Hello,

We make orthopaedic supports and small home-care devices, and have our own sewing room, press shop and moulding hall. We want to add a hand trainer for people recovering from a stroke at home: a pneumatic soft rehabilitation set with a powered glove for the left hand, a table-top pump unit and a pair of sensor gloves. The sensor gloves let the good hand, or a therapist's left hand, lead the exercise. We plan 20,000 sets a year at a works cost under 95 euros.

The glove must close and open the whole hand, each way within 3 s, with at least 60° at the knuckles, 80° at the middle joints and 50° at the end joints. Each fingertip should carry 0.2 kg. Training single fingers would be welcome if power and price allow. The palm should stay free enough to hold a cup. It is for a medium hand: index joints about 45 and 35 mm apart, wrists 175 to 190 mm round. Nothing hard or scratchy may touch the skin.

Glove and hose may weigh 200 g, the whole set 1.3 kg. We need at least 1 m of hose. The unit must fit a shelf space of 210 x 130 x 110 mm, with nothing plugged in.

Please use our certified battery pack: 7.4 V, 2.6 Ah, 67 x 37 x 18.6 mm. Average draw is 12.5 W and a charge must last 1.5 hours. Our charger gives 5 V, 2 A through a 5.5 x 2.1 mm plug.

Air in the glove must not exceed 1.3 bar. If the user stops it, or power or the controller fails, the glove must be able to go soft. IEC 60601-1-11 applies. The set should last two years at an hour a day.

The front must wipe clean. It needs keys for power, three modes (passive, mirror, game), start/pause and two level settings, and must show both levels, a timer, battery and radio link.

Kind regards

---

## What a fingertip load asks of a knuckle

0.2 kg is 1.96 N. The middle finger is the worst case: 117 mm from its knuckle hinge to the load makes 1.96 x 0.117 = 0.23 N m. The middle joints need 0.13 N m at most. Two years at an hour a day is 730 hours. At about 4 s a cycle that is some 660,000 cycles, so fatigue matters as much as strength.

## Air over the back, and a free palm

Motor-driven cords are the obvious rival. With 10 mm of lever, the middle knuckle needs 0.23 / 0.010 = 23 N. Closing and opening take a cord each, so ten cords, five of them through the palm that must stay free.

I put a bellows over each joint instead, on the back of the hand. The cloth beneath stretches less than the bellows, so pressure bends the finger and suction straightens it. Three joints on each of five digits make fifteen bellows, and the cloth is the hinge.

## One air line for five digits

Single-finger training needs at least one more valve per digit. Five valves at 1.5 W add up to 7.5 W, and the average budget of 12.5 W is already spent. They also cost money. All digits therefore share one line, and each moves as far as its finger lets it.

One bought diaphragm pump gives both pressure and suction. A 3/2 valve on each pump port reverses the flow: with both on, the pump draws room air and feeds the glove; with both off, it empties the glove into the room.

## The bellows

Crests are 17.5 mm across and roots 10 mm, which gives about 152 mm² of effective area. At 105 kPa that is 16 N. The axis stands 12.4 mm above the cloth, so a joint gets 16 x 12.4 = 0.20 N m, and 0.25 N m at 130 kPa. Knuckle axes lie obliquely so that the fingers close side by side, and this costs torque: the index knuckle keeps 0.17 and 0.21 N m.

The wearer's joint lies about 21 mm under the chain, so 90° takes 21 x 1.57 = 33 mm of stroke. The cloth, only 12.4 mm under the chain, must stretch by 8.6 x 1.57 = 13.5 mm for this, and the harder it pulls back, the less torque is left. Its pull, and how much more it gives under the thrust, are to be tested. Ten folds, 3.75 mm deep, hold about 75 mm of wall, enough for a 16 mm bellows to reach 49 mm. The folds are 0.25 mm thick, in plasticised PVC, blow moulded. Their push drops as they stretch, to an estimated 13 N after 19.5 mm.

## Steel ears that take the thrust

Each bellows pushes between ears bent up from 0.8 mm spring strip, 301 stainless, on stems 6 mm wide. The fingertip tab has one ear and takes the whole thrust in bending. At 130 kPa this is 19.8 N x 12.8 mm / 0.64 mm³ = 396 MPa at the foot. Hard strip wants an inside bend of four thicknesses, hence R3.2.

A set needs fifteen clips and five tabs, 400,000 pieces a year, so they are stamped. One strip serves all of them, which helps the price. TPU link tubes, cut from extrusion, carry air from bellows to bellows between the ears.

## Cloth that pulls but doesn't scratch

The glove's back is 2 mm faced neoprene, die cut, one panel to a joint, and heat-set to a crown. The price is cross seams in the line of pull. Each finger seam therefore lies under a clip, whose foot and sewn patch bridge it outside; a soft tape, 22 mm wide, covers its middle inside. Knit pockets hold the four fingertips, the thumb has a cloth stall, and an elastic loop holds each digit.

The band is 170 mm round inside when closed. Its hook flap laps 53 mm, so 33 mm remain on a 190 mm wrist. A knit tongue, 5 mm wider than the flap at each edge, keeps the hooks off the skin.

## Manifold and hose

A welded ABS manifold sits on the back of the wrist. Each finger outlet stands under its chain, so no finger tube bends tighter than R20. The hose is 6 x 4 mm polyurethane, about 1.2 m long. Its sleeve has a 13 mm collar that can't pass the 9.8 mm hole in the cover's floor, so a tug goes into the cover and not the barb. At the unit, a snap plug lets go at about 27 N. The unit weighs under 11 N and would be dragged off the table first. A clamp must hold it to the table until the plug lets go, and this is missed so far: how it grips the housing and the table's edge is to be worked out for 27 N, then tested with pulls from every side.

## The pump unit

Body, rear cover, chassis and battery retainer are moulded ABS; at 20,000 a year the tools pay. The body's side walls are 2.2 mm with 1° of draft. The chassis carries everything heavy: the pump on four rubber grommets, the valves on a stamped steel angle, and the battery in a closed cradle with the power board above it.

The glove line also feeds a pressure sensor, a relief valve that opens at 1.15 bar and a normally open vent valve. Without current the vent opens, whatever the controller does; a rocker switch in the rear cover cuts pump and valves directly.

## A front that wipes clean

A touch screen would show more than the brief asks and cost more. I use lamps and nine touch springs behind a flush 2 mm acrylic panel. Openings in a black film form the figures and symbols, white film spreads the light, and a moulded housing keeps the lamps apart. Panel and black film are laser cut.

## Sensor gloves

Since the powered hand moves as one, one reading per sensor glove is enough. Five bend sensors lie in parallel, and a broken sensor wire costs one digit only. Each sensor slides in a stitched channel, its wires lie in loose waves, and a liner keeps both off the hand. One pattern, mirrored, serves both gloves.

## Wires, assembly and service

A ten-wire ribbon joins the boards. Battery, switch and charger have plugs of other series or pin counts than the loads, so their leads can't change places.

Clips and tabs are sewn in while the cloth is open; then pockets and loops close it, and the chains are threaded through the eyes last. In the unit, the loaded chassis screws into the body as one group. Four screws release the rear cover, and a long looped tube lets it lift 80 mm, so the air socket's barb is in sight.

## Check against the brief

- **Joint angles:** laid out for 70°, 90° and 60°; to be tested on hands.
- **3 s each way:** to be tested. The strokes take about 57 ml, little for an 11 L/min pump, but its flow falls with pressure.
- **0.2 kg at each fingertip:** missed at working pressure, where the middle knuckle has 0.20 N m against 0.23. At 1.15 bar, where the relief valve opens, it has 0.22 with the finger straight, which is still short, and the push drops as the folds stretch. A higher working pressure would leave the relief valve no room. The knuckle bellows need more area, which is to be worked out for stretched folds, the cloth's pull and 105 kPa; this takes more air and loads the ears.
- **Single fingers:** not offered.
- **Hand and wrist:** met; index hinges are 46 and 36 mm apart.
- **Free palm:** met, but for a 14 mm strap and the loops.
- **Skin:** missed. The closing flap's hooks, the middle of the fingers' cross seams and the sensors' wires are covered; the thumb's seams, the ends of the fingers' seams and the seams that join the knuckle panels to each other and to the wrist band are not. The soft tape must cover these too. How it passes the pockets' sides and follows the thumb's slanted seam is to be worked out, then tested in wear.
- **Mass:** met by estimate: glove and hose 170 g, set 1,100 g. This leaves 30 g for the larger bellows, the guides and the added tape, and 200 g for these, the clamp and any drip shield.
- **Hose:** met, about 1.2 m.
- **Unit size:** met, about 188 x 116 x 91 mm over feet and air socket.
- **Battery and charger:** met; the cradle is 67.6 x 37.6 mm inside, and the socket takes a 5.5 x 2.1 mm plug.
- **Power:** not shown. Pump 7 W, vent 1.5 W and the reversing valves half the time, 1.5 W, leave 2.5 W for the boards, which draw 5 V x 0.6 A = 3 W at their peak. Their average is to be worked out; if it is over 2.5 W, the lamps must be dimmed.
- **Run time:** 7.4 x 2.6 / 12.5 = 1.54 h, a margin of 3% that cut-off and cold can use up: not shown with a new pack, and missed with a worn one. To make up for this, the controller rests the pump from the end of each stroke to the start of the next; the saving is to be measured.
- **1.3 bar:** to be tested. A relief valve set there would pass the limit by its tolerance and its rise at full flow. Ours is ordered to open at 1.15 bar, with at most 0.05 bar of tolerance and 0.08 bar of rise, which makes 1.28 bar. At its lowest, 1.10 bar, it still stays shut at the working 1.05 bar.
- **Going soft:** met by the normally open vent; if the controller hangs, the rocker switch releases it.
- **IEC 60601-1-11:** not shown. It asks for IP21 at least, but 54 open vents in the top wall lie above battery and pump. They must move or get a drip shield before the set is tested.
- **Two years:** to be tested. Folds and ears need cycle samples, and the pump's brushed motor a run of 730 hours.
- **Front:** met; all keys and displays are there behind one flat panel.
- **95 euros:** not costed; a priced parts list must come before release. One air line, a bought pump, one clip strip and one sensor glove pattern serve it.

Two weak spots remain. Nothing guides a bellows between its ears, so it bows against a blocked finger; a guide that still lets it bend is to be worked out. The panelled back has more seams to sew than a single blank.

## Weak knuckles and a unit easily pulled down

The model that follows doesn't yet have the larger knuckle bellows, the table clamp, the bellows' guides, vents that keep drips out and the tape over the seams that are still bare. All five hold up its release.

design.py (build123d, millimetres) builds the pieces and their assembly, and ends with product, the parts list, where each made piece names the folder of its shop programs. Its other words: bodies: what moves as one, the first standing still; joins: how the copies of a body hold; joints: a tree, each at 0 in the pose drawn; cables: drawn only; order: each copy with the way it comes from, and how far; show: about six seconds of the product at work; beside: lies by the product; slings: cloth or cord fast to two bodies; bends: pressed aside as the other moves; yearly: how many are made in a year; spec: the ratings, loads, sizes and flows of such a product; drives: what moves each axis; tools: tool points with their payload. Part 1 of 3:

FILE: design.py
"""Pneumatic hand rehabilitation set: powered left glove, pump unit and a pair of sensor gloves."""
import math
from functools import cache

from build123d import *


UPRIGHT = Rot(90, 0, 0)  # turns a piece whose y is up and whose z faces the viewer into the room
FLIP = Rot(0, 180, 0)
UP = (Align.CENTER, Align.CENTER, Align.MIN)
DOWN = (Align.CENTER, Align.CENTER, Align.MAX)
DRAFT = 1

# ---------------------------------------------------------------- powered glove
CLOTH = 2  # faced neoprene
KNIT = 1  # stretch knit
BAND_AT, BAND_TURN = (0, 1), -22
BAND_H, BAND_SIDE_R, BAND_SPREAD = 80, 20, 13.5  # three arcs and a flat palm side: each centre lies BAND_SPREAD from the middle
BAND_BACK_R = BAND_SIDE_R + BAND_SPREAD * math.sqrt(2)
BAND_GAP, GAP_X, PALM_H = 2, -6, 42  # between the band's ends, on the palm side, where the thumb's end is only wrist-high
BINDING_W, BINDING_T = 6, 0.5  # tape along the band's lower edge
# The hook flap is sewn to the thumb's end of the band, and laps the other by 53: 20 are left on a hand of 203 round
FLAP_X, FLAP_Z, FLAP_H, FLAP_WRAP, FLAP_R = 8, 7, 30, 127, 10
# A tongue of soft knit, sewn inside the same end, keeps the hooks off the skin: it is 5 wider than the flap on each side,
# and underlaps the other end by 47, of which 14 are left on that hand
TONGUE_OVER, TONGUE_WRAP = 5, 133

CROWN_R = 40  # the cloth is crowned across each finger
INDEX_AT, INDEX_LEAN, INDEX_PITCH, INDEX_ROLL = (10, 12, 80), 10.5, 4, -6  # axis of the index finger's crown
FAN = [(18.3, 12, 19), (19, 9, 18), (12.7, 17, 21.5)]  # to the next finger: cupping, splay, and how far down the two axes meet
FINGERS = ["Index", "Middle", "Ring", "Little"]
DIGITS = [*FINGERS, "Thumb"]
CHAIN_START = {"Index": -5, "Middle": -6, "Ring": -6, "Little": -1}
CLIPS = {"Index": (24, 30, 20), "Middle": (24, 35, 24), "Ring": (24, 30, 20), "Little": (20, 15, 15), "Thumb": (20, 24, 15)}
CLIP_SIZES = sorted({size for sizes in CLIPS.values() for size in sizes})
FINGER_W, TIP_PAST, HEM = 25, 19.5, 4  # width, reach past the last bellows, lap over the wrist band
POCKET_DROP = 3.9  # rim of a fingertip pocket below the crown; it is trimmed flat, which leaves a slit at the tip
SEAM_GAP = 0.05  # for the glue between two panels, which are then blind-stitched
SEAM_BACK = 7  # a cross seam lies under a clip, this far before the next bellows
TAPE, TAPE_T = (22, 14), 0.5  # soft knit tape, heat-bonded over the inside of each finger's cross seams
STITCH_IN, STITCH_FROM, THREAD_D = 1.5, 22, 0.5  # the seam of each pocket shows round the fingertip
FLARE = {"Index": ((96, 0.14), (95, 0.15)), "Middle": ((90, 0.06), (97, 0.14)), "Ring": ((74, 0.17), (90, 0.06)), "Little": ((40, 0.01), (66, 0.24))}  # left, right: where the edge starts to widen, and its slope
THUMB_AT, THUMB_LEAN, THUMB_PITCH, THUMB_ROLL = (33, -3, 19.5), 25.5, 8, 58
THUMB_R, THUMB_TIP_R, THUMB_CONE = 17, 5.5, 19
THUMB_WRAP = (-105, 85)  # degrees of cloth to each side of the chain
OPENING_R, OPENING_AT = 12, 7  # the band is cut away round the thumb, from this far along its chain
LOOP_D, LOOP_W, LOOP_BEFORE, LOOP_SINK = 20, 10, 3, 0.2  # elastic round the first bone of each digit
STRAP_AT, STRAP_TURN, STRAP_TILT = (21.8, -21.9), 16, 3
STRAP_W, STRAP_FOLD = 14, (17.5, 101)  # its narrow part, and the middle of its first fold
# The strap turns over the thumb's web, crosses the palm, and is sewn inside the band on the little finger's side
STRAP_TURNS = [(15, 100, 8, 18.7), (53.8, 75.3, 8, 22.7), (-28.8, 120, BAND_SIDE_R - 2 * CLOTH, 0)]  # slant of the fold, angle, radius, straight after it
STRAP_LEFT, STRAP_RIGHT = [[*side, (STRAP_FOLD[0] + x, STRAP_FOLD[1] - x * math.tan(math.radians(STRAP_TURNS[0][0])))] for side, x in (
    ([(-3.5, 22), (-4, 50), (-3, 76), (3, 93)], -STRAP_W / 2), ([(18, 22), (19.5, 46), (25, 72), (26.5, 88)], STRAP_W / 2))]
PATCH, PATCH_R, PATCH_AT = (11, 27), 1.5, (5, 39)  # hook patch and its stay
STAY_T = 0.5

CHAIN_H = 12.4  # axis of the bellows above the cloth
CREST_R, CREST_ROUND, ROOT_R, ROOT_ROUND, BELLOWS_WALL = 8.75, 0.55, 5, 0.2, 0.25
BELLOWS_L, TIP_BELLOWS_L = 16, 20
FOLDS = 10
NECK_D, NECK_BORE, NECK_BARB, NECK_NOSE, NECK_L, NECK_PLAY, STUB_L, STUB_BORE = 5.4, 4.2, 0.2, 2, 7, 0.04, 3.7, 4.5
CLIP_W, CLIP_T, EAR_D, EYE_D = 6, 0.8, 11, 5.6  # spring steel strip; the foot lies pressed into the neoprene
CLIP_R = 4 * CLIP_T  # the tightest bend that hard strip takes
EYE_H = CHAIN_H + CLIP_T
TAB_L, TAB_SPADE = 14, (9, 5)  # the spade keeps the tab's foot under its patch
CLIP_PATCH_W, CLIP_PATCH_SHORT, CLIP_PATCH_SINK = 13, 2.5, 0.3  # a patch is bonded over each foot, and sewn to the cloth on both sides of it
LINK_TUBE = (7, 5)
CAP_D, CAP_T, CAP_ROUND, CAP_LEAD = 10, 1, 2.5, 0.3
BRANCH = (5, 3)  # tube, outside and inside
HOSE = (6, 4)
SPIGOT_L, SPIGOT_BARB, SPIGOT_NOSE, SPIGOT_LEAD = 6, 0.2, 0.8, 0.2  # its nose tapers to SPIGOT_LEAD a side under the tube's bore
NIPPLE_FLANGE, NIPPLE_T = 9, 1.2

MANIFOLD_TURN, MANIFOLD_R, MANIFOLD_Z, MANIFOLD_H, MANIFOLD_ARC = -32.5, 47, 41, 5, 24  # about the centre of the band's back
MANIFOLD_W, MANIFOLD_WALL = 2 * (MANIFOLD_R - BAND_BACK_R), 1.5
# Each outlet stands under its chain, so that no finger's tube bends tighter than R20
OUTLET_R, OUTLETS = 51, {"Index": 27, "Middle": 12, "Ring": -5, "Little": -19}  # degrees round the wrist
FEEDS = [(HOSE, -MANIFOLD_ARC), (BRANCH, MANIFOLD_ARC)]  # hose and thumb tube, under the manifold's ends
COVER_Z, COVER_H, COVER_ARC, COVER_WALL, COVER_DIP, GLUE_GAP = 36, 25, 37, 2, 4, 0.05
COVER_DIP_FROM, COVER_DIP_TO = -29.5, 7.5  # degrees round the wrist
SLEEVE_D, SLEEVE_L, SLEEVE_RIBS = 9.4, 18, 3
# The collar of the hose's sleeve is shut in between the lid and the cover's floor, which takes every tug. The sleeve passes freely through
# the floor, and is wide inside where the hose swells over its barb
COVER_FLOOR, SLEEVE_HOLE, COLLAR_D, COLLAR_PLAY, SLEEVE_MOUTH = 1.5, 9.8, 13, 0.1, 6.9
PLUG_GRIP_D, PLUG_GRIP_L, PLUG_NOSE_D, PLUG_NOSE_L = 10, 12, 5.8, 17.5
# The socket's four fingers, 16 N/mm each, catch in a groove; with the O-ring's drag the plug goes in and comes out with about 27 N
PLUG_SHANK_D, PLUG_SHANK_L, PLUG_CATCH, PLUG_GROOVE_L, PLUG_FLANK, SOCKET_FINGER = 7.5, 7, 0.3, 1.4, 30, 0.8
ORING_D, ORING_CORD, ORING_AT = 4.4, 1, 12

# Each hinge lies where the glove folds, on its cloth. Its torque is area x pressure x CHAIN_H as a stroke starts: 0.2 and 0.25 N m.
# The folds take their share as they stretch: of 16 N at the working pressure, 13 N are left after 19.5 mm, which is 90 degrees about the cloth,
# and 10 N after 33 mm, which is 90 degrees about the wearer's joint, 21 mm under the chain: 0.21 N m.
# The relief valve opens at RELIEF_KPA; its tolerance, 5, and its rise at full flow, 8, stay under LIMIT_KPA, which the ears must bear.
BELLOWS_AREA, WORKING_KPA, RELIEF_KPA, LIMIT_KPA = 152, 105, 115, 130
FINGER_JOINTS = [("base", 70, 45), ("middle", 90, 45), ("end", 60, 30)]  # name, range, degrees a second
THUMB_JOINTS = [("root", 30, 30), ("base", 50, 30), ("end", 70, 40)]
# Middle and end joints fold square across their cloth. A knuckle also moves sideways, and the wearer's fingers close side by side:
# its two axes are drawn as one, tilted out of the cloth and turned in it by so much
KNUCKLE = {"Index": (-13, 28), "Middle": (-4, 5), "Ring": (10, -17), "Little": (4, -43), "Thumb": (0, 0)}

# ---------------------------------------------------------------- sensor gloves
CUFF = [(0, -32, 35, 13), (12, -33, 36, 14), (25, -33, 35, 13.8)]  # along, thumb side, other side, height
HAND = [(20, -32, 34, 12.7), (42, -31, 32, 14), (63, -36, 39, 15), (85, -39, 44, 15), (106, -40, 46, 14), (121, -37, 45, 11.5), (134, -32, 43, 6.5)]
STALLS = [((-26, 92), (-30, 199), (12.5, 11.5), (10, 9.5)), ((-1, 96), (1, 208), (12, 11.8), (10.5, 10)), ((21, 94), (29, 197), (9.5, 11.2), (10, 9.5)),
          ((35, 90), (52, 174), (8.6, 9), (8.5, 8)), ((-22, 64), (-71, 124), (15, 10.5), (8.5, 9))]  # root, tip, half widths, heights
THUMB_WEB = ((-31, 84), (-42.5, 113), (8, 10), (7, 6.5))
FULLNESS = 2.6  # 2 would be an ellipse
PALM_DEEP, SEAM_LAP = 0.75, 3  # the palm is shallower than the back, whose edge laps it all round
TIP_HEM_W, TIP_HEM_UP = 5, 0.5  # round each open fingertip
CHANNEL_HALF, CHANNEL_UP = 6, 1.2  # a channel is stitched along the back of each digit, for its sensor
# A liner, caught in the side seams and stitched along the channels, lies between the hand and all sensors and wires
LINER_T, LINER_DROP = 0.8, (0, 4, 4.2, 3.6, 3, 1.5, 0)  # how far it hangs under the back, at each row of HAND
STANDING_AT, STANDING_TURN = (99, 34), -22
LYING_AT, LYING_TURN = (136, -80, 10.3), 118
SENSOR, SENSOR_SHORT, SENSOR_TAG = (6, 52, 0.3), 6, 1.3  # bend sensor, how far it ends before the tip, its tags from its middle
LEAD_D, LEAD_OUT, LEAD_HOLE, EYELET_L, EYELET_TOP = 2.4, 42, 2.8, 9, 15.2  # the lead leaves the back of the hand by a buttonhole, this far from the cuff's edge
POD, POD_Y, POD_WALL, POD_R, POD_MOUTH = (14, 16, 3.4), 54, 0.8, 3, 8  # the lead's end and both splices are potted in it
# The two wires of each sensor lie in loose waves between back and liner: 26 mm or more to spare, where a fist takes 18
WIRE_D, WAVES, WAVE_R, WAVE_SWING = 0.6, 4, 2.5, 5
LANES = [(-10.5, 75, 0), (2, 75, 0), (14.5, 75, 0), (27, 75, 0), (-8, 66, 90)]  # where each run of waves starts, and its turn
CHANNEL_IN = (21, 17, 19, 18, 11)  # where the wires enter each channel, from its digit's root

# ---------------------------------------------------------------- pump unit: x right, y up, z to the front, front face at z = 0
UNIT_AT, UNIT_TURN = (-112.5, -145), 30
UNIT_W, UNIT_H, UNIT_R, UNIT_D = 186, 111, 50, 80
WALL, BODY_D, SEAM, BACK_R, RIM_R = 2.2, 70, 0.2, 8, 1.5
RIM, PANEL_T, FILM_T, PANEL_PLAY = 4, 2, 0.5, 0.3
RECESS = PANEL_T + 2 * FILM_T
FRONT_WALL = 2
VENT_D, VENT_PITCH, VENT_COLUMNS, VENT_ROWS = 2.6, 5.7, 18, (-34, -40, -46)
FOOT_H, FEET = 2.2, [(x, z) for x in (-36, 36) for z in (-12, -60)]

LEVEL_DIGIT, LEVEL_AT = (12, 22.5, 2.2), [(-37, 12.5), (37, 12.5)]  # width, height, stroke
TIMER_DIGIT, TIMER_AT = (8, 14.5, 1.5), [(x, -3) for x in (-16.2, -7, 7, 16.2)]
COLON_D, COLON_AT = 1.9, [(0, 0), (0, -6)]
LAMPS = [("rest", -41, 33), ("passive", -20, 31), ("mirror", 0, 31), ("game", 20, 31), ("radio", 41, 33),
         ("fist", -54, 11), ("left", -22, 12.5), ("right", 22, 12.5), ("hand", 54, 11), ("battery", -29, -6)]
KEYS = [("plus", -54, 28.5), ("minus", -54, -6.5), ("power", -44, -40), ("passive", -22, -40), ("mirror", 0, -40),
        ("game", 22, -40), ("start", 44, -40), ("minus", 54, -6.5), ("plus", 54, 28.5)]
CELLS = {"rest": (6, 7), "passive": (11, 10), "mirror": (16, 10), "game": (12, 11), "radio": (5, 7), "fist": (8, 11), "left": (7, 7), "right": (7, 7),
         "hand": (8, 11), "battery": (4.5, 7.5), "plus": (10, 10), "minus": (10, 10), "power": (10, 10), "start": (10, 10)}  # light wells

PILOT_D, CLEAR_D, BOSS_D = 2.3, 3.4, 6  # for 2.9 mm tapping screws
SMALL_PILOT_D, SMALL_CLEAR_D, SMALL_BOSS_D = 1.8, 2.7, 5  # for 2.2 mm ones
BOARD_T = 1.6
WINDOW, WINDOW_Y, WINDOW_R = (126, 88), -3.5, (16, 10)
HOUSING_D, HOUSING_PLATE, HOUSING_PLAY, WELL_WALL = 6, 1.6, 0.6, 1.1
HOUSING_SCREWS = [(x, y) for x in (-34, 34) for y in (-23,)] + [(0, 17)]
SPRING_D, SPRING_WIRE, SPRING_FREE, SPRING_TURNS = 9, 0.5, 8, 3
CONTROL_Z = -RECESS - HOUSING_D
CONTROL_OUTLINE = [(74, -20), (74, 20), (56, 43), (-56, 43), (-74, 20), (-74, -20), (-53, -48), (53, -48)]
CONTROL_SCREWS = [(x, y) for x in (-68, 68) for y in (-20, 20)]
LINK_X, LINK_PINS = -36, 10
CHASSIS_Z, CHASSIS_T, CHASSIS_PLAY, RIB = -20, 2, 0.4, 1.3
CHASSIS_RIM, CROSS_RIB, CROSS_RIB_H, CROSS_X = 8, 1.6, 8, (-0.9, 41)  # ribs round the pump, whose weight they lead to the ledges
LEDGE_X, LEDGE_Y = (-20, -0.9, 20, 41), 49  # ribs on the body's long walls, under the chassis' edge
DECK = CHASSIS_Z - CHASSIS_T
CHASSIS_SCREWS = [(x, y) for x in (-69, 69) for y in (-35.5, 35.5)]
COVER_SCREWS, POST_Z, WELL_FLOOR = [(x, y) for x in (-76, 76) for y in (-20, 20)], -52, 2
PAD_R = 3
GROMMET_D, GROMMET_HOLE, GROMMET_FLANGE, SPACER = 9, 6, 1.5, (4, 3.2)  # the pump floats on four grommets; its screws bear on spacers
PUMP_AT = (2, -26, DECK - GROMMET_FLANGE)
PUMP_W, PUMP_T, PUMP_BELOW, PUMP_HOUSING, PUMP_HEAD, PUMP_CAP = 36, 40, 18, 34, 14, 6
MOTOR_D, MOTOR_L, MOTOR_TAGS = 32, 58, (-10, 10)
PUMP_PORT, PUMP_PORT_L, PUMP_PORTS = (6.5, 3.5), 10, (-12, -28)  # outlet, inlet
PUMP_SCREWS = [(x, y) for x in (6, 30) for y in (-12, 28)]
MOTOR_SLEEVE, MOTOR_SLEEVE_X, MOTOR_SLEEVE_L = (35, 31), -36, 20
PORT_Y = PUMP_AT[1] + PUMP_HOUSING + PUMP_HEAD / 2
VALVE_X, VALVE, VALVE_HEAD = 62, (13, 34, 15), 12
VALVE_Z = [PUMP_AT[2] + z for z in PUMP_PORTS]
VENT_Z = VALVE_Z[1] - VALVE[2] - 2
PORT_TUBE = (8.5, 5.5)  # from each port of the pump to its valve, whose common port is of the same size
VALVE_SCREWS, VALVE_TAG_Y = (-13, -22), -20
BARB, BARB_L, INNER_TUBE, SENSE_TUBE = (4, 2.5), 6, (6, 3), (5, 2.5)  # thick walls keep the tubes' bends open under suction
PLATE_T, PLATE_R, PLATE_W, PLATE_H, PLATE_FOOT, PLATE_Y = 1.5, 1.5, 26, 52, 13, 0
PLATE_X = VALVE_X + VALVE[0] / 2
PLATE_HOLES, PLATE_CORNER, VALVE_HOLE = [(8, y) for y in (-7, 7)], 2, 2.4
AIR_Y, TEE_X, TEE_BODY = 44, (39, 20, 1), 6
SADDLE_W, SADDLE_GRIP = 11, 5.6  # two forks on the chassis hold the line of tees by its tubes
TUBE_BACK_Z, TUBE_R = -70.5, 8
PACK, PACK_AT = (67, 37, 18.6), (-35.5, 11.5)
FOAM_T, FOAM_SQUEEZED, FOAM = 2, 1.4, (40, 16)
CRADLE_H, CRADLE_PLAY = 11, 0.3
RETAINER_Z, RETAINER_T, RETAINER_BOSS = DECK - PACK[2] - FOAM_SQUEEZED, 2, 6
RETAINER_SCREWS, RETAINER_RIM = [(-66, -12), (-8, 35), (-40, 35)], 3
POWER_AT = (-36, 17, RETAINER_Z - RETAINER_T - RETAINER_BOSS)
POWER_OUTLINE = [(-31, -24), (32, -24), (32, 10), (24, 25), (-13, 25), (-13, 13), (-31, 13)]
POWER_SCREWS = [(27, -19), (-26, -19), (18, 20)]
POWER_PLUGS = {"battery": (3, 28, -3, 90), "pump": (2, 17, -20, 0), "jack": (3, 4, -20, 0), "valves": (2, -7, -20, 0), "vent": (2, -16, -20, 0),
               "charger": (2, -27.6, -8, 90), "link": (LINK_PINS, 0, 20.5, 0), "switch": (2, 25, -12, 180)}  # pins, x, y, turn
SENSOR_AT, SENSOR_BODY, SENSOR_PORT = (-20, 5), (7, 7, 3.5), (3, 6)
WASHER_T, LOCK_WASHER_T = 0.5, 0.8
# JST PH (2 A), EH and XH (3 A): sockets with unlike pins differ in series or pin count, so that their leads can't change places
SERIES = {**dict.fromkeys((*POWER_PLUGS, "control"), "PH"), "battery": "EH", "switch": "EH", "charger": "XH"}
PIN_PITCH = {"PH": 2, "EH": 2.5, "XH": 2.5}
HEADER_END, PLUG_END = {"PH": 1.95, "EH": 2.5, "XH": 2.45}, {"PH": 1.95, "EH": 2.25, "XH": 2.4}  # beyond the last pin
HEADER_W, HEADER_H = {"PH": 4.5, "EH": 3.8, "XH": 5.75}, {"PH": 6, "EH": 6, "XH": 7}
HEADER_FLOOR, PLUG_H = {"PH": 1.2, "EH": 1.6, "XH": 2}, {"PH": 8, "EH": 8.1, "XH": 9.8}  # above the board
SOCKET_BORE, SOCKET_L, SOCKET_FLANGE = 6, 10, 2
SOCKET_AT, JACK_AT, CHARGE_AT = (59, -36), (-26, 38), (26, 38)
SWITCH_AT, SWITCH_HOLE, SWITCH_TAG_X = (-55, 25), (19.2, 13), 3.5
JACK_TAGS = [(-2.8, 3.6), (2.8, 3.6), (0, -5.4)]


# ================================================================ frames of the glove
def crown_frames():
    """Axis of each finger's crown (y along the finger, z to its back), and the seam planes between neighbours."""
    frames, seams = [Pos(*INDEX_AT) * UPRIGHT * Rot(0, 0, -INDEX_LEAN) * Rot(-INDEX_PITCH, 0, 0) * Rot(0, INDEX_ROLL, 0)], []
    for cup, splay, meet in FAN:
        seams.append(frames[-1] * Pos(0, -meet, 0) * Rot(0, -cup / 2, 0) * Rot(0, 0, splay / 2))
        frames.append(seams[-1] * Rot(0, 0, splay / 2) * Rot(0, -cup / 2, 0) * Pos(0, meet, 0))
    return frames, seams


CROWNS, SEAMS = crown_frames()
# A digit's frame lies on the cloth, at the start of its chain.
DIGIT = {name: crown * Pos(0, CHAIN_START[name], CROWN_R) for name, crown in zip(FINGERS, CROWNS)}
DIGIT["Thumb"] = Pos(*THUMB_AT) * UPRIGHT * Rot(0, 0, -THUMB_LEAN) * Rot(-THUMB_PITCH, 0, 0) * Rot(0, THUMB_ROLL, 0)
BAND = Pos(*BAND_AT, 0) * Rot(0, 0, BAND_TURN)
MANIFOLD = BAND * Pos(0, BAND_SPREAD, MANIFOLD_Z) * Rot(0, 0, MANIFOLD_TURN - BAND_TURN)
STRAP = Pos(*STRAP_AT, 0) * Rot(0, 0, STRAP_TURN) * Rot(90 + STRAP_TILT, 0, 0)
ALONG = Rot(-90, 0, 0)  # lays a round piece's z along a digit


def clip_starts(digit):
    """Where the three clips and the tip tab start along a digit."""
    a, b, c = CLIPS[digit]
    return [0, a + BELLOWS_L, a + b + 2 * BELLOWS_L, a + b + c + 2 * BELLOWS_L + TIP_BELLOWS_L]


def bellows_starts(digit):
    return [start + size for start, size in zip(clip_starts(digit), CLIPS[digit])]


def cross_seams(digit):
    return [start - SEAM_BACK for start in bellows_starts(digit)[1:]]


def on_chain(digit, along):
    return DIGIT[digit] * Pos(0, along, CHAIN_H) * ALONG


def round_wrist(angle, radius=MANIFOLD_R):
    return radius * math.sin(math.radians(angle)), -radius * math.cos(math.radians(angle))


def point(place, x=0, y=0, z=0):
    return (place * Pos(x, y, z)).position


def way(place, x=0, y=0, z=0):
    return point(place, x, y, z) - place.position


THUMB_CONE_AT = Pos(0, cross_seams("Thumb")[1] + THUMB_R * math.tan(math.radians(THUMB_CONE)), -THUMB_R) * Rot(THUMB_CONE, 0, 0)
TIP_L = SEAM_BACK + TIP_BELLOWS_L + TIP_PAST


# ================================================================ cloth
def crown_face(radius, start, end, wrap, thickness=CLOTH):
    """Middle layer of a cloth that is crowned about y; its outside touches z = 0."""
    r = radius - thickness / 2
    left, right = [(r * math.sin(math.radians(a)), start, r * math.cos(math.radians(a)) - radius) for a in wrap]
    return Face.extrude(Edge.make_three_point_arc(left, (0, start, -thickness / 2), right), (0, end - start, 0))


def cloth(faces, thickness=CLOTH):
    with BuildPart() as panel:
        thicken(faces, thickness / 2, both=True)
    return panel.part


@cache
def finger_face(finger, start, end):
    """A finger's cloth between two cross seams, trimmed to the seams that it shares with its neighbours."""
    k, top = FINGERS.index(finger), cross_seams(finger)[1] + 1
    (left_from, left_slope), (right_from, right_slope) = FLARE[finger]
    half, bottom = FINGER_W / 2, -HEM - 1
    with BuildPart() as pattern:
        with BuildSketch(Plane.XY.offset(1)):
            Polygon((half + right_slope * (right_from - bottom), bottom), (half, right_from), (half, top), (-half, top), (-half, left_from),
                    (-half - left_slope * (left_from - bottom), bottom), align=None)
        extrude(amount=-CROWN_R)
        for j, side in ((k - 1, -1), (k, 1)):
            if 0 <= j < len(SEAMS):
                seam = DIGIT[finger].inverse() * SEAMS[j]
                split(bisect_by=Plane(point(seam, side * SEAM_GAP), z_dir=way(seam, side)), keep=Keep.TOP)
    return (crown_face(CROWN_R, start, end, (-60, 60)) & pattern.part).faces()[0]


def knuckle_face(finger):
    return finger_face(finger, -HEM, cross_seams(finger)[0])


def mid_finger_face(finger):
    return finger_face(finger, *cross_seams(finger))


def make_knuckle_panel(finger):
    return cloth(knuckle_face(finger))


def make_finger_panel(finger):
    return cloth(mid_finger_face(finger))


def tip_face():
    with BuildPart() as pattern:
        with BuildSketch(Plane.XY.offset(1)):
            SlotOverall(2 * TIP_L, FINGER_W, rotation=90)
        extrude(amount=-CROWN_R)
    return (crown_face(CROWN_R, 0, TIP_L + 1, (-30, 30)) & pattern.part).faces()[0]


def make_tip_panel():
    return cloth(tip_face())


def tape_face():
    half = math.degrees(TAPE[0] / 2 / (CROWN_R - CLOTH))
    return crown_face(CROWN_R - CLOTH, -TAPE[1] / 2, TAPE[1] / 2, (-half, half), TAPE_T)


def make_seam_tape():
    return cloth(tape_face(), TAPE_T)


def arch(along, left, right, high, skirt=0, fullness=2):
    """Section across y: half an oval over z = 0, with straight sides that reach skirt below it."""
    middle, half, steps = (left + right) / 2, (right - left) / 2, 12
    turns = [math.pi * k / steps for k in range(steps + 1)]
    reach = [(abs(math.cos(t)) ** fullness + abs(math.sin(t)) ** fullness) ** (-1 / fullness) for t in turns]
    points = [(middle + half * r * math.cos(t), along, high * r * math.sin(t)) for t, r in zip(turns, reach)]
    rise = Vector(0, 0, high * math.pi / steps)
    top = Edge.make_spline(points, [rise, -rise], parameters=list(range(steps + 1)), scale=False)
    below = [(left, along, -skirt), (right, along, -skirt)] if skirt else []
    corners = [points[-1], *below, points[0]]
    return Face(Wire([top, *(Edge.make_line(a, b) for a, b in zip(corners, corners[1:]))]))


def pocket_last(less=0, past=0):
    """The fingertip under its pocket, along y, made smaller all round by less."""
    r, straight = FINGER_W / 2 - less, TIP_L - FINGER_W / 2
    with BuildPart() as last:
        with BuildSketch():
            with BuildLine():
                Polyline((0, straight + r), (0, -past), (r, -past), (r, straight))
                RadiusArc((r, straight), (0, straight + r), -r)
            make_face()
        revolve(axis=Axis.Y, revolution_arc=-180)
    return last.part


def make_pocket():
    """Its sides are skived to the crown of the panel that it is sewn under."""
    with BuildPart() as pocket:
        add(pocket_last())
        add(pocket_last(KNIT, past=1), mode=Mode.SUBTRACT)
        with BuildSketch(Plane.XZ):
            with Locations((0, CROWN_R - POCKET_DROP)):
                Circle(CROWN_R - CLOTH)
        extrude(amount=TIP_L + 1, both=True, mode=Mode.INTERSECT)
    return pocket.part


def make_finger_loop():
    """A strip of elastic, joined into a ring."""
    return straight_tube(LOOP_D, LOOP_D - 2 * KNIT, LOOP_W)


def thumb_last(less=0, past=0):
    """A cone with a round tip, along y."""
    cone = math.radians(THUMB_CONE)
    centre, r = (THUMB_R - THUMB_TIP_R) / math.sin(cone), THUMB_TIP_R - less
    touch = (r * math.cos(cone), centre + r * math.sin(cone))
    with BuildPart() as last:
        with BuildSketch():
            with BuildLine():
                Polyline((0, centre + r), (0, -past), ((THUMB_R - less) / math.cos(cone) + past * math.tan(cone), -past), touch)
                RadiusArc(touch, (0, centre + r), -r)
            make_face()
        revolve(axis=Axis.Y, revolution_arc=-180)
    return last.part


def make_thumb_tip():
    """Back and pocket of the thumb's tip are alike."""
    with BuildPart() as tip:
        add(thumb_last())
        add(thumb_last(CLOTH, past=1), mode=Mode.SUBTRACT)
    return tip.part


def wrist_oval(less=0):
    e, r = BAND_SPREAD, BAND_SIDE_R - less
    x, y = e + r / math.sqrt(2), -r / math.sqrt(2)
    with BuildSketch() as oval:
        with BuildLine():
            Line((-e, r), (e, r))
            ThreePointArc((e, r), (e + r, 0), (x, y))
            ThreePointArc((x, y), (0, e - BAND_BACK_R + less), (-x, y))
            ThreePointArc((-x, y), (-e - r, 0), (-e, r))
        make_face()
    return oval.sketch


def thumb_root_face():
    wrist = DIGIT["Thumb"].inverse() * BAND * extrude(wrist_oval(), BAND_H)
    return (crown_face(THUMB_R, 0, cross_seams("Thumb")[0], THUMB_WRAP) - wrist).faces().sort_by(SortBy.AREA)[-1]


def thumb_panel_face():
    start, end = cross_seams("Thumb")
    tip = THUMB_CONE_AT * Pos(-2 * THUMB_R, 0, -2 * THUMB_R) * Solid.make_box(4 * THUMB_R, 4 * THUMB_R, 4 * THUMB_R)
    return (crown_face(THUMB_R, start, end + THUMB_R, THUMB_WRAP) - tip).faces()[0]


def make_thumb_root():
    return cloth(thumb_root_face())


def make_thumb_panel():
    return cloth(thumb_panel_face())


def wedge(arc, reach):
    """A sector of arc degrees about +y."""
    x, y = reach * math.sin(math.radians(arc / 2)), reach * math.cos(math.radians(arc / 2))
    return Polygon((0, 0), (x, y), (0, reach), (-x, y), align=None, mode=Mode.PRIVATE)


def wrist_wall(less, low, high):
    """Middle layer of a cloth round the wrist."""
    return Shell([Face.extrude(Pos(0, 0, low) * edge, (0, 0, high - low)) for edge in wrist_oval(less).edges()])


def palm_gap():
    return Pos(GAP_X, BAND_SIDE_R) * Box(BAND_GAP, 4 * CLOTH, 2 * BAND_H + 2)


def band_faces():
    """The thumb passes from the wrist into its stall through an opening that runs out over its ball, to the top edge and the gap."""
    with BuildPart() as thumb:
        with Locations(BAND.inverse() * DIGIT["Thumb"] * Pos(0, OPENING_AT, -THUMB_R) * ALONG):
            Sphere(OPENING_R)
            Cylinder(OPENING_R, BAND_H, align=UP)
        with Locations((GAP_X, BAND_SIDE_R / 2 + CLOTH, PALM_H)):
            Box(BAND_H, BAND_H, BAND_H, align=Align.MIN)
    return (wrist_wall(CLOTH / 2, 0, BAND_H) - palm_gap() - thumb.part).faces()


def binding_faces():
    return (wrist_wall(-BINDING_T / 2, 0, BINDING_W) - palm_gap()).faces()


def lap_faces(less, low, high, wrap):
    """A strip that lies flat over the palm's side, less inside the band's outside, and runs round the little finger's side to a rounded end."""
    r = BAND_SIDE_R - less
    side = Pos(-BAND_SPREAD, 0, low) * Edge.make_circle(r, start_angle=90, end_angle=90 + wrap)
    with BuildPart() as corners:
        with BuildSketch(Pos(-BAND_SPREAD, 0, low + high / 2) * Rot(0, 0, wrap + 180) * UPRIGHT):
            with Locations((-FLAP_R, 0)):
                Rectangle(2 * FLAP_R, 2 * high, align=(Align.MIN, Align.CENTER))
            RectangleRounded(4 * FLAP_R, high, FLAP_R, align=(Align.MAX, Align.CENTER), mode=Mode.SUBTRACT)
        extrude(amount=2 * r)
    flat = Edge.make_line((FLAP_X, r, low), (-BAND_SPREAD, r, low))
    return [Face.extrude(flat, (0, 0, high)), *(Face.extrude(side, (0, 0, high)) - corners.part).faces()]


def flap_faces():
    return lap_faces(-CLOTH / 2, FLAP_Z, FLAP_H, FLAP_WRAP)


def tongue_faces():
    return lap_faces(CLOTH + KNIT / 2, FLAP_Z - TONGUE_OVER, FLAP_H + 2 * TONGUE_OVER, TONGUE_WRAP)


def make_wrist_band():
    return cloth(band_faces())


def make_band_binding():
    return cloth(binding_faces(), BINDING_T)


def make_band_flap():
    return cloth(flap_faces())


def make_band_tongue():
    return cloth(tongue_faces(), KNIT)


def strap_outline():
    """The strap's wide end, which lies on the back of the hand, up to its first fold."""
    with BuildSketch() as outline:
        with BuildLine():
            Spline(*STRAP_LEFT)
            Line(STRAP_LEFT[-1], STRAP_RIGHT[-1])
            Spline(*STRAP_RIGHT)
            SagittaArc(STRAP_RIGHT[0], STRAP_LEFT[0], (STRAP_RIGHT[0][0] - STRAP_LEFT[0][0]) / 2)
        make_face()
    return outline.sketch


def strap_section(place, slant):
    """The strap's narrow part, cut along a fold."""
    with BuildSketch(place * Rot(0, 0, -slant) * UPRIGHT, mode=Mode.PRIVATE) as section:
        Rectangle(STRAP_W / math.cos(math.radians(slant)), CLOTH, align=(Align.CENTER, Align.MIN))
    return section.sketch


def make_thumb_strap():
    """Its inside lies on z = 0, and it turns toward -z. Each turn winds it round a slanted fold."""
    here = Pos(*STRAP_FOLD)
    with BuildPart() as strap:
        extrude(strap_outline(), CLOTH, dir=(0, 0, 1))
        for (slant, angle, radius, run), after in zip(STRAP_TURNS, [*STRAP_TURNS[1:], None]):
            drift = math.radians(angle) * (radius + CLOTH / 2) * math.tan(math.radians(slant))
            fold = here * Rot(0, 0, -slant) * Pos(0, 0, -radius)
            wind = Edge.make_helix(abs(drift) * 360 / angle, abs(drift), radius, lefthand=slant < 0)
            sweep(strap_section(here, slant), fold * Rot(0, -90, 0) * Rot(0 if slant > 0 else 180, 0, 0) * wind, is_frenet=True)
            here = fold * Pos(-drift, 0, 0) * Rot(-angle, 0, 0) * Pos(0, 0, radius) * Rot(0, 0, slant)
            if after:
                loft([strap_section(here, slant), strap_section(here * Pos(0, run), after[0])], ruled=True)
                here *= Pos(0, run)
    return strap.part


def flat_piece(size, radius, thickness):
    with BuildPart() as piece:
        with BuildSketch():
            RectangleRounded(*size, radius)
        extrude(amount=thickness)
    return piece.part


def make_hook_patch():
    return flat_piece(PATCH, PATCH_R, CLOTH)


def make_patch_stay():
    return flat_piece(PATCH, PATCH_R, STAY_T)


# ================================================================ bellows chains
def neck():
    """Outside of a bellows' neck, as (radius, distance from its shoulder): it fills the eye, then steps down to be bonded in the link tube, and ends in a lead-in."""
    seat = (LINK_TUBE[1] - NECK_PLAY) / 2
    return [(NECK_D / 2, 0), (NECK_D / 2, CLIP_T / 2), (seat, CLIP_T), (seat, NECK_L - 1), (seat - 0.25, NECK_L)]


def barbed_neck(length):
    """The nipple's neck, or the shut stub of a chain: it passes the eye, and ends in a barb whose nose is smaller than the bore that is stretched over it."""
    r = NECK_D / 2
    return [(r, 0), (r, length - NECK_NOSE - NECK_BARB), (r + NECK_BARB, length - NECK_NOSE), (LINK_TUBE[1] / 2 - SPIGOT_LEAD, length)]


def folded_wall(length, less):
    """Line of the folds along y, centred on the origin and less inside the outside: straight flanks between round crests and roots."""
    pitch, crest, root = length / FOLDS, CREST_R - CREST_ROUND, ROOT_R + ROOT_ROUND
    lean = math.atan2(pitch / 2, crest - root) - math.asin((CREST_ROUND + ROOT_ROUND) / math.hypot(pitch / 2, crest - root))
    a, b, sin, cos = CREST_ROUND - less, ROOT_ROUND + less, math.sin(lean), math.cos(lean)
    with BuildLine(mode=Mode.PRIVATE) as wall:
        for k in range(FOLDS):
            y = (k + 0.5) * pitch - length / 2
            tops = [(crest + a * sin, y + side * a * cos) for side in (-1, 1)]
            feet = [(root - b * sin, y + side * (pitch / 2 - b * cos)) for side in (-1, 1)]
            Line(feet[0], tops[0])
            ThreePointArc(tops[0], (crest + a, y), tops[1])
            Line(tops[1], feet[1])
            if k < FOLDS - 1:
                ThreePointArc(feet[1], (root - b, y + pitch / 2), (feet[0][0], feet[0][1] + pitch))
    return wall.edges(), feet[1]


def bellows_body(length, less, near, far):
    """A solid along z, centred on its folds; near and far run on from them to the axis, as (radius, distance from the shoulder)."""
    edges, (r, y) = folded_wall(length, less)
    with BuildPart(mode=Mode.PRIVATE) as body:
        with BuildSketch(Plane.XZ):
            with BuildLine():
                add(edges)
                Polyline((r, -y), *[(x, -length / 2 - z) for x, z in near], *[(x, length / 2 + z) for x, z in far[::-1]], (r, y))
            make_face()
        revolve(axis=Axis.Z)
    return body.part


def bellows_last(length, shut=False, past=0):
    """The bellows' outside, with its open necks running on by past. The last of a chain is shut by a stub."""
    def end(outside, past=0):
        r, reach = outside[-1]
        return [(ROOT_R - 0.5, 0), *outside, *([(r, reach + past)] if past else []), (0, reach + past)]

    return bellows_body(length, 0, end(neck(), past), end(barbed_neck(STUB_L)) if shut else end(neck(), past))


def hollow_bellows(length, shut=False):
    """Necks and shoulders are thicker than the folds."""
    wall = 2 * BELLOWS_WALL
    through = (NECK_BORE, NECK_L + 1)
    near, far = [[(d / 2, -wall), (d / 2, reach), (0, reach)] for d, reach in (through, (STUB_BORE, STUB_L - wall) if shut else through)]
    with BuildPart() as bellows:
        add(bellows_last(length, shut))
        add(bellows_body(length, BELLOWS_WALL, near, far), mode=Mode.SUBTRACT)
    return bellows.part


def make_bellows():
    return hollow_bellows(BELLOWS_L)


def make_tip_bellows():
    return hollow_bellows(TIP_BELLOWS_L, shut=True)


def make_tip_cap():
    """It leads the last bellows' pull into the tab's ear. Its bore follows the stub: it catches behind the barb, and is solvent-bonded all over."""
    depth = STUB_L - CLIP_T + 0.1
    seat = [(r + NECK_PLAY / 2, z - CLIP_T) for r, z in barbed_neck(STUB_L)]  # with play for the cement
    with BuildPart() as cap:
        Cylinder(CAP_D / 2, depth + CAP_T, align=UP)
        fillet(cap.edges().sort_by(Axis.Z)[-1], CAP_ROUND)
        with BuildSketch(Plane.XZ):
            Polygon((0, -CLIP_T), *seat, (seat[-1][0], depth), (0, depth), align=None)
        revolve(axis=Axis.Z, mode=Mode.SUBTRACT)
        chamfer(cap.edges().group_by(Axis.Z)[0].sort_by(SortBy.RADIUS)[0], CAP_LEAD)
    return cap.part


def ear_outline(stem_from):
    """A ring on a stem, about its eye."""
    with BuildSketch(mode=Mode.PRIVATE) as outline:
        Circle(EAR_D / 2)
        Rectangle(CLIP_W, stem_from, align=(Align.CENTER, Align.MAX))
        fillet(outline.vertices().filter_by_position(Axis.Y, -EAR_D / 2, -1), 1)
    return outline.sketch


def ear():
    """An ear with its eye, and its bend from a foot that lies on z = 0; its outer face lies on y = 0."""
    bend = CLIP_R + CLIP_T
    with BuildPart(mode=Mode.PRIVATE) as part:
        with BuildSketch(Plane.XZ):
            with Locations((0, EYE_H)):
                add(ear_outline(EYE_H - bend))
                Circle(EYE_D / 2, mode=Mode.SUBTRACT)
        extrude(amount=-CLIP_T)
        with BuildSketch(Plane.XY.offset(bend)):
            Rectangle(CLIP_W, CLIP_T, align=(Align.CENTER, Align.MIN))
        revolve(axis=Axis((0, bend, bend), (1, 0, 0)), revolution_arc=90)
    return part.part


def make_clip(length):
    with BuildPart() as clip:
        with Locations((0, length / 2, 0)):
            Box(CLIP_W, length - 2 * (CLIP_R + CLIP_T), CLIP_T, align=UP)
        with Locations(Pos(), Pos(0, length, 0) * Rot(0, 0, 180)):
            add(ear())
    return clip.part


def tab_foot():
    end = TAB_L - 2
    with BuildSketch(mode=Mode.PRIVATE) as foot:
        with Locations((0, end)):
            Rectangle(CLIP_W, end - CLIP_R - CLIP_T, align=(Align.CENTER, Align.MAX))
            Rectangle(*TAB_SPADE, align=(Align.CENTER, Align.MAX))
        fillet(foot.vertices().filter_by_position(Axis.Y, end - TAB_SPADE[1] - 0.1, end + 0.1), 0.7)
    return foot.sketch


def make_tip_tab():
    """Its stem takes the whole thrust and pull of the chain."""
    with BuildPart() as tab:
        extrude(tab_foot(), CLIP_T, dir=(0, 0, 1))
        add(ear())
    return tab.part


def patch_size(clip=None):
    """Of the patch over a clip's foot, or over the tab's."""
    return CLIP_PATCH_W, clip - 2 * CLIP_PATCH_SHORT if clip else TAB_L - CLIP_PATCH_SHORT


def make_clip_patch(clip=None):
    return flat_piece(patch_size(clip), PATCH_R, KNIT)


def straight_tube(outside, inside, length):
    with BuildPart() as tube:
        Cylinder(outside / 2, length, align=UP)
        Cylinder(inside / 2, length, align=UP, mode=Mode.SUBTRACT)
    return tube.part


def link_length(clip):
    return clip - 2 * CLIP_T


def make_link_tube(clip):
    return straight_tube(*LINK_TUBE, link_length(clip))


def turned(*profile):
    """A round piece from its half section, as (radius, z)."""
    with BuildPart() as piece:
        with BuildSketch(Plane.XZ):
            Polygon(*profile, align=None)
        revolve(axis=Axis.Z)
    return piece.part


def spigot_bore(tube):
    return tube[1] / 2 - 0.75

def spigot(tube):
    """Outside of the barbed spigot that a tube is pushed on, as (radius, distance from its root)."""
    r = tube[1] / 2
    return [(r + SPIGOT_BARB, 0), (r + SPIGOT_BARB, SPIGOT_L / 2), (r + 2 * SPIGOT_BARB, SPIGOT_L / 2), (r + SPIGOT_BARB, SPIGOT_L - SPIGOT_NOSE), (r - SPIGOT_LEAD, SPIGOT_L)]


def solid_spigot(tube):
    with BuildPart(mode=Mode.PRIVATE) as stud:
        with BuildSketch(Plane.XZ):
            Polygon((0, 0), *spigot(tube), (0, SPIGOT_L), align=None)
        revolve(axis=Axis.Z)
    return stud.part


def make_nipple():
    """Leads the branch tube into the first link tube; its flange bears on the first ear."""
    bore = spigot_bore(BRANCH)
    return turned((bore, -NIPPLE_T - SPIGOT_L), *[(r, -NIPPLE_T - z) for r, z in spigot(BRANCH)[::-1]], (NIPPLE_FLANGE / 2, -NIPPLE_T), (NIPPLE_FLANGE / 2, 0),
                  *barbed_neck(NECK_L), (1.7, NECK_L), (1.5, 0), (bore + 0.1, -NIPPLE_T))


# ================================================================ manifold and tubes
def manifold_plan(less=0):
    ends = [round_wrist(a) for a in (-MANIFOLD_ARC, 0, MANIFOLD_ARC)]
    with BuildSketch() as plan:
        SlotArc(Edge.make_three_point_arc(*ends), MANIFOLD_W - 2 * less)
    return plan.sketch


def make_manifold():
    """Open below, with a spigot for each finger on top."""
    bore = spigot_bore(BRANCH)
    with BuildPart() as body:
        extrude(manifold_plan(), MANIFOLD_H, dir=(0, 0, 1), taper=DRAFT)
        extrude(manifold_plan(MANIFOLD_WALL), MANIFOLD_H - MANIFOLD_WALL, dir=(0, 0, 1), taper=DRAFT, mode=Mode.SUBTRACT)
        with Locations(*[(*round_wrist(a, OUTLET_R), MANIFOLD_H) for a in OUTLETS.values()]):
            add(solid_spigot(BRANCH))
            with Locations((0, 0, -MANIFOLD_WALL)):
                Cone(bore + 0.07, bore, SPIGOT_L + MANIFOLD_WALL, align=UP, mode=Mode.SUBTRACT)
    return body.part


def make_manifold_lid():
    """Its lip locates in the manifold; spigots for the hose and the thumb tube point down."""
    with BuildPart() as lid:
        extrude(manifold_plan(), MANIFOLD_WALL, dir=(0, 0, -1))
        extrude(manifold_plan(MANIFOLD_WALL + 0.15) - manifold_plan(MANIFOLD_WALL + 1.15), 1.2, dir=(0, 0, 1))
        for tube, angle in FEEDS:
            bore = spigot_bore(tube)
            with Locations((*round_wrist(angle), 0)):
                with Locations(Pos(0, 0, -MANIFOLD_WALL) * FLIP):
                    add(solid_spigot(tube))
                Cone(bore, bore + 0.07, SPIGOT_L + MANIFOLD_WALL, align=DOWN, mode=Mode.SUBTRACT)
    return lid.part


def cover_section(thin, hollow=True):
    """An arc over the manifold whose ends return to the band; thin is what the draft takes off each face."""
    outside = MANIFOLD_R + MANIFOLD_W / 2 + GLUE_GAP + COVER_WALL
    with BuildSketch() as section:
        for inset, mode in ((thin, Mode.ADD), (COVER_WALL - thin, Mode.SUBTRACT))[:1 + hollow]:
            with BuildSketch(mode=Mode.PRIVATE) as sector:
                Circle(outside - inset)
                add(Pos(0, -inset / math.sin(math.radians(COVER_ARC))) * Rot(0, 0, 180) * wedge(2 * COVER_ARC, 2 * outside), mode=Mode.INTERSECT)
                fillet(sector.vertices().sort_by(Axis.Y)[:2], 6 - inset)
            add(sector.sketch, mode=mode)
        Circle(BAND_BACK_R + thin, mode=Mode.SUBTRACT)
    return section.sketch


def make_manifold_cover():
    with BuildPart() as cover:
        loft([cover_section(0), Pos(0, 0, COVER_H) * cover_section(COVER_H * math.tan(math.radians(0.55)))], ruled=True)
        left, right = round_wrist(COVER_DIP_FROM)[0], round_wrist(COVER_DIP_TO)[0]
        with BuildSketch(Plane.XZ.offset(BAND_BACK_R)):  # the top edge dips where two tubes crowd
            Polygon((left - 5, COVER_H), (left + 2, COVER_H - COVER_DIP), (right - 4, COVER_H - COVER_DIP), (right + 3, COVER_H), align=None)
        extrude(amount=MANIFOLD_W + 5, mode=Mode.SUBTRACT)
        extrude(cover_section(COVER_WALL / 4, hollow=False), COVER_FLOOR, dir=(0, 0, 1))
        for (_, angle), hole in zip(FEEDS, (SLEEVE_HOLE, BRANCH[0] + 1)):
            peg([round_wrist(angle)], hole, 0, COVER_FLOOR, Mode.SUBTRACT)
    return cover.part


def make_hose_sleeve():
    """From z = 0 down: a collar that lies on the cover's floor, and a ribbed guard against kinks; the bore is wider at the top, round the spigot."""
    r, bore, mouth = SLEEVE_D / 2, HOSE[0] / 2 + GLUE_GAP, SLEEVE_MOUTH / 2
    guard = COVER_Z - MANIFOLD_Z + MANIFOLD_WALL
    collar, pitch = guard + COVER_FLOOR, (SLEEVE_L + guard) / SLEEVE_RIBS
    ribs = [(x, guard - k * pitch - z) for k in range(SLEEVE_RIBS) for x, z in ((r, 0), (r, 2.5), (r - 0.7, 3), (r - 0.7, pitch - 0.5))]
    return turned((bore, -SPIGOT_L - 1), (mouth, -SPIGOT_L), (mouth, -COLLAR_PLAY), (COLLAR_D / 2, -COLLAR_PLAY), (COLLAR_D / 2, collar), (r, collar),
                  *ribs[1:-1], (r - 0.7, -SLEEVE_L), (bore, -SLEEVE_L))


def make_hose_plug():
    """Toward +z a shank with the catch's groove and a nose with the O-ring's; toward -z a ribbed grip and the spigot for the hose."""
    bore, r, nose, seat = spigot_bore(HOSE), PLUG_GRIP_D / 2, PLUG_NOSE_D / 2, ORING_D / 2
    shank, groove = PLUG_SHANK_D / 2, PLUG_SHANK_D / 2 - PLUG_CATCH - 0.1
    ribs = [p for k in (2, 1, 0) for p in ((r, -4.5 * k - 3), (r, -4.5 * k), (r - 1.6, -4.5 * k), (r - 1.6, -4.5 * k + 1.5))][:-2]
    return turned((bore - 0.1, -PLUG_GRIP_L - SPIGOT_L), *[(x, -PLUG_GRIP_L - z) for x, z in spigot(HOSE)[::-1]], *ribs,
                  (groove, 0), (groove, PLUG_GROOVE_L), (shank, PLUG_GROOVE_L + (shank - groove) / math.tan(math.radians(PLUG_FLANK))), (shank, PLUG_SHANK_L - 1.8), (nose, PLUG_SHANK_L),
                  (nose, ORING_AT - 0.7), (seat, ORING_AT - 0.7), (seat, ORING_AT + 0.7), (nose, ORING_AT + 0.7),
                  (nose, PLUG_NOSE_L - 0.6), (nose - 0.6, PLUG_NOSE_L), (bore - 0.1, PLUG_NOSE_L), (bore - 0.25, -3))


def make_oring():
    with BuildPart() as ring:
        Torus((ORING_D + ORING_CORD) / 2, ORING_CORD / 2)
    return ring.part


def swept_tube(size, path):
    with BuildPart() as tube:
        with BuildSketch(Plane(path @ 0, z_dir=path % 0)):
            Circle(size[0] / 2)
            Circle(size[1] / 2, mode=Mode.SUBTRACT)
        sweep(path=path)
    return tube.part


def soft_path(start, end, through=(), lead=(SPIGOT_L, SPIGOT_L), reach=(4, 4)):
    """From one spigot to another, in the first one's frame: each frame lies at a spigot's root, with z along it.
    The tube runs straight for lead, turns at corners that lie reach further on and at those in through, and takes the widest bends that fit."""
    there = start.inverse() * end
    corners = [Vector(0, 0, 0), Vector(0, 0, lead[0] + reach[0]), *(point(start.inverse(), *p) for p in through), point(there, z=lead[1] + reach[1]), there.position]
    legs = [b - a for a, b in zip(corners, corners[1:])]
    room = [reach[0], *(0.48 * leg.length for leg in legs[1:-1]), reach[1]]
    edges, here = [], corners[0]
    for k, corner in enumerate(corners[1:-1]):
        side = min(room[k], room[k + 1])
        a, b = corner - legs[k].normalized() * side, corner + legs[k + 1].normalized() * side
        edges += [Edge.make_line(here, a), Edge.make_tangent_arc(a, legs[k].normalized(), b)]
        here = b
    return Wire([*edges, Edge.make_line(here, corners[-1])])


def inlet(digit):
    return on_chain(digit, -NIPPLE_T) * FLIP


OUTLET = {finger: MANIFOLD * Pos(*round_wrist(a, OUTLET_R), MANIFOLD_H) for finger, a in OUTLETS.items()}
HOSE_START, OUTLET["Thumb"] = [MANIFOLD * Pos(*round_wrist(a), -MANIFOLD_WALL) * FLIP for _, a in FEEDS]
THUMB_LOOP = [(6, -52, 12), (27, -53, 2.7), (29, -26, 2.7)]


def branch_path(digit):
    if digit == "Thumb":
        return soft_path(OUTLET[digit], inlet(digit), THUMB_LOOP, reach=(12, 7.4))
    return soft_path(OUTLET[digit], inlet(digit), reach=(4.5, 4.5))


def make_branch_tube(digit):
    return swept_tube(BRANCH, branch_path(digit))


# ================================================================ sensor gloves
def stall_place(stall, side):
    """Frame at a digit's root with y toward its tip, and its length; side -1 mirrors it."""
    root, tip = [(side * x, y) for x, y in stall[:2]]
    return Pos(*root) * Rot(0, 0, math.degrees(math.atan2(root[0] - tip[0], tip[1] - root[1]))), math.dist(root, tip)


def knit_last(layer, side, less=0, past=0, skirt=0):
    """The room under the back, liner or palm of a sensor glove, smaller all round by less; side -1 mirrors it. Cuff, fingers and buttonhole run past their open ends."""
    deep, drops = PALM_DEEP if layer == "palm" else 1, LINER_DROP if layer == "liner" else [0] * len(HAND)
    inset = less + KNIT * (layer != "back")

    def section(y, left, right, high):
        return arch(y, left + inset, right - inset, high * deep - inset, skirt, FULLNESS)

    def across(rows, start, end):
        shifts = [start, *[0] * (len(rows) - 2), end]
        return [section(y + shift, *sorted((side * left, side * right)), high) for (y, left, right, high), shift in zip(rows, shifts)]

    def along(stall, *stations, wide=None):
        """stations: the distance from the stall's root, and how much it swells there."""
        place, length = stall_place(stall, side)
        sizes = [[a + (b - a) * y / length + swell for a, b in (wide or stall[2], stall[3])] for y, swell in stations]
        return [place * section(y, -w, w, h) for (y, _), (w, h) in zip(stations, sizes)]

    with BuildPart() as last:
        loft(across([(*row[:3], row[3] - drop) for row, drop in zip(HAND, drops)], -past * (layer == "liner"), -0.75 * inset))
        loft(along(THUMB_WEB, (inset, 0), (stall_place(THUMB_WEB, side)[1] - inset, 0)), ruled=True)
        if layer != "liner":
            loft(across(CUFF, -past, -0.75 * inset))
        for stall in STALLS:
            tip = stall_place(stall, side)[1]
            hem = tip - TIP_HEM_W
            loft(along(stall, *{"back": [(inset, 0), (hem - 1, 0), (hem, TIP_HEM_UP), (tip + past, TIP_HEM_UP)], "palm": [(inset, 0), (tip + past, 0)],
                                "liner": [(inset - 2 * LINER_DROP[3], -LINER_DROP[3]), (inset + 2, 0), (hem + past, 0)]}[layer]), ruled=True)
            if layer == "back":
                loft(along(stall, (inset + 2, CHANNEL_UP), (hem, CHANNEL_UP), (tip - 2, 0), wide=(CHANNEL_HALF, CHANNEL_HALF)), ruled=True)
        if layer == "back":
            with BuildSketch(Pos(0, LEAD_OUT, 0)):
                SlotOverall(EYELET_L + 2 * (KNIT - less), LEAD_HOLE + 2 * (KNIT - less), rotation=90)
            extrude(amount=EYELET_TOP + past)
    return last.part


def knit_layer(layer, side, thickness=KNIT, lap=0):
    with BuildPart() as knit:
        add(knit_last(layer, side, skirt=lap))
        add(knit_last(layer, side, thickness, past=1, skirt=lap + 1), mode=Mode.SUBTRACT)
    return knit.part


def between_rows(rows, y):
    a, b = next(pair for pair in zip(rows, rows[1:]) if y <= pair[1][0])
    return [u + (v - u) * (y - a[0]) / (b[0] - a[0]) for u, v in zip(a[1:], b[1:])]


def under_back(x, y):
    """Height of the inside of the right glove's back."""
    left, right, high = between_rows(HAND, y)
    return (high - KNIT) * (1 - abs((2 * x - left - right) / (right - left - 2 * KNIT)) ** FULLNESS) ** (1 / FULLNESS)


POD_AT = Pos(0, POD_Y, under_back(POD[0] / 2, POD_Y)) * Rot(math.degrees(math.atan2(HAND[2][3] - HAND[1][3], HAND[2][0] - HAND[1][0])), 0, 0) * Pos(0, 0, -POD[2])


def make_sensor_back(side):
    return knit_layer("back", side, lap=SEAM_LAP)


def make_sensor_liner(side):
    return knit_layer("liner", side, LINER_T)


def make_sensor_palm(side):
    return knit_layer("palm", -side)


def make_splice_pod():
    """A soft tray, sewn under the back: the lead comes in through one notch, and the sensors' wires leave by the other."""
    with BuildPart() as pod:
        with BuildSketch():
            RectangleRounded(*POD[:2], POD_R)
        extrude(amount=POD[2])
        fillet(pod.edges().group_by(Axis.Z)[0], POD_WALL)
        with BuildSketch(Plane.XY.offset(POD_WALL)):
            RectangleRounded(POD[0] - 3 * POD_WALL, POD[1] - 3 * POD_WALL, POD_R - 1.5 * POD_WALL)
        extrude(amount=POD[2], mode=Mode.SUBTRACT)
        for end, wide in ((-1, LEAD_HOLE), (1, POD_MOUTH)):
            with Locations((0, end * POD[1] / 2, 2 * POD_WALL)):
                Box(wide, 4 * POD_WALL, POD[2], align=UP, mode=Mode.SUBTRACT)
    return pod.part


def make_bend_sensor():
    return flat_piece(SENSOR[:2], 1, SENSOR[2])


def channel(stall, side):
    """Frame on the floor of a digit's channel, at its root, and the channel's length to the tip."""
    place, length = stall_place(stall, side)
    root, tip = stall[3]
    return place * Pos(0, 0, root - KNIT) * Rot(math.degrees(math.atan2(tip - root, length)), 0, 0), length


def sensor_places(side):
    return [place * Pos(0, length - SENSOR_SHORT - SENSOR[1] / 2) for place, length in (channel(stall, side) for stall in STALLS)]


STANDING = Pos(*STANDING_AT, 0) * Rot(0, 0, STANDING_TURN) * UPRIGHT
LYING = Pos(*LYING_AT) * Rot(0, 0, LYING_TURN)


# ================================================================ pump unit: shell and display
# The body's draft tips the unit forward on its feet by the same angle.
UNIT = Pos(*UNIT_AT, UNIT_H / 2 + FOOT_H) * Rot(0, 0, UNIT_TURN) * Rot(90 + DRAFT, 0, 0)
SLOPE = math.tan(math.radians(DRAFT))
COVER_RIM, BACK = -BODY_D - SEAM, -UNIT_D + WALL
FRONT_BACK = -RECESS - FRONT_WALL


def oval(less=0, z=0):
    """The unit's outline, smaller all round by less, lying at z."""
    with BuildSketch(Plane.XY.offset(z)) as outline:
        RectangleRounded(UNIT_W - 2 * less, UNIT_H - 2 * less, UNIT_R - less)
    return outline.sketch


def window(less=0, z=0):
    with BuildSketch(Plane.XY.offset(z)) as outline:
        with Locations((0, WINDOW_Y)):
            Rectangle(WINDOW[0] - 2 * less, WINDOW[1] - 2 * less)
        for end, radius in zip((0, -1), WINDOW_R):
            fillet(outline.vertices().group_by(Axis.Y)[end], radius - less)
    return outline.sketch


def peg(places, diameter, root, top, mode=Mode.ADD):
    """Drafted bosses or cored holes along z, of that diameter at their top."""
    wide = diameter / 2 + abs(top - root) * SLOPE
    with Locations(*[(x, y, min(root, top)) for x, y in places]):
        Cone(*((wide, diameter / 2) if top > root else (diameter / 2, wide)), abs(top - root), align=UP, mode=mode)


def bore(places, diameter, start, end):
    with Locations(*[(x, y, min(start, end)) for x, y in places]):
        Cylinder(diameter / 2, abs(end - start), align=UP, mode=Mode.SUBTRACT)


def pilot(places, mouth, floor, diameter=PILOT_D):
    """Cored holes for tapping screws."""
    peg(places, diameter - abs(floor - mouth) * SLOPE, mouth, floor, Mode.SUBTRACT)


def rib(x0, x1, y0, y1, root, top):
    with BuildSketch(Plane.XY.offset(root), mode=Mode.PRIVATE) as foot:
        with Locations(((x0 + x1) / 2, (y0 + y1) / 2)):
            Rectangle(abs(x1 - x0), abs(y1 - y0))
    with BuildPart(mode=Mode.PRIVATE) as blade:
        extrude(foot.sketch, abs(top - root), dir=(0, 0, top - root), taper=DRAFT)
    return blade.part


def body_outside():
    with BuildPart() as outside:
        extrude(oval(-BODY_D * SLOPE, -BODY_D), BODY_D, dir=(0, 0, 1), taper=DRAFT)
        fillet(outside.edges().group_by(Axis.Z)[-1], RIM_R)
    return outside.part


def body_room():
    with BuildPart(mode=Mode.PRIVATE) as room:
        extrude(oval(WALL - (BODY_D + 1) * SLOPE, -BODY_D - 1), BODY_D + 1 + FRONT_BACK, dir=(0, 0, 1), taper=DRAFT)
    return room.part


def vents():
    return [((k - (VENT_COLUMNS - 1) / 2) * VENT_PITCH, z) for k in range(VENT_COLUMNS) for z in VENT_ROWS]
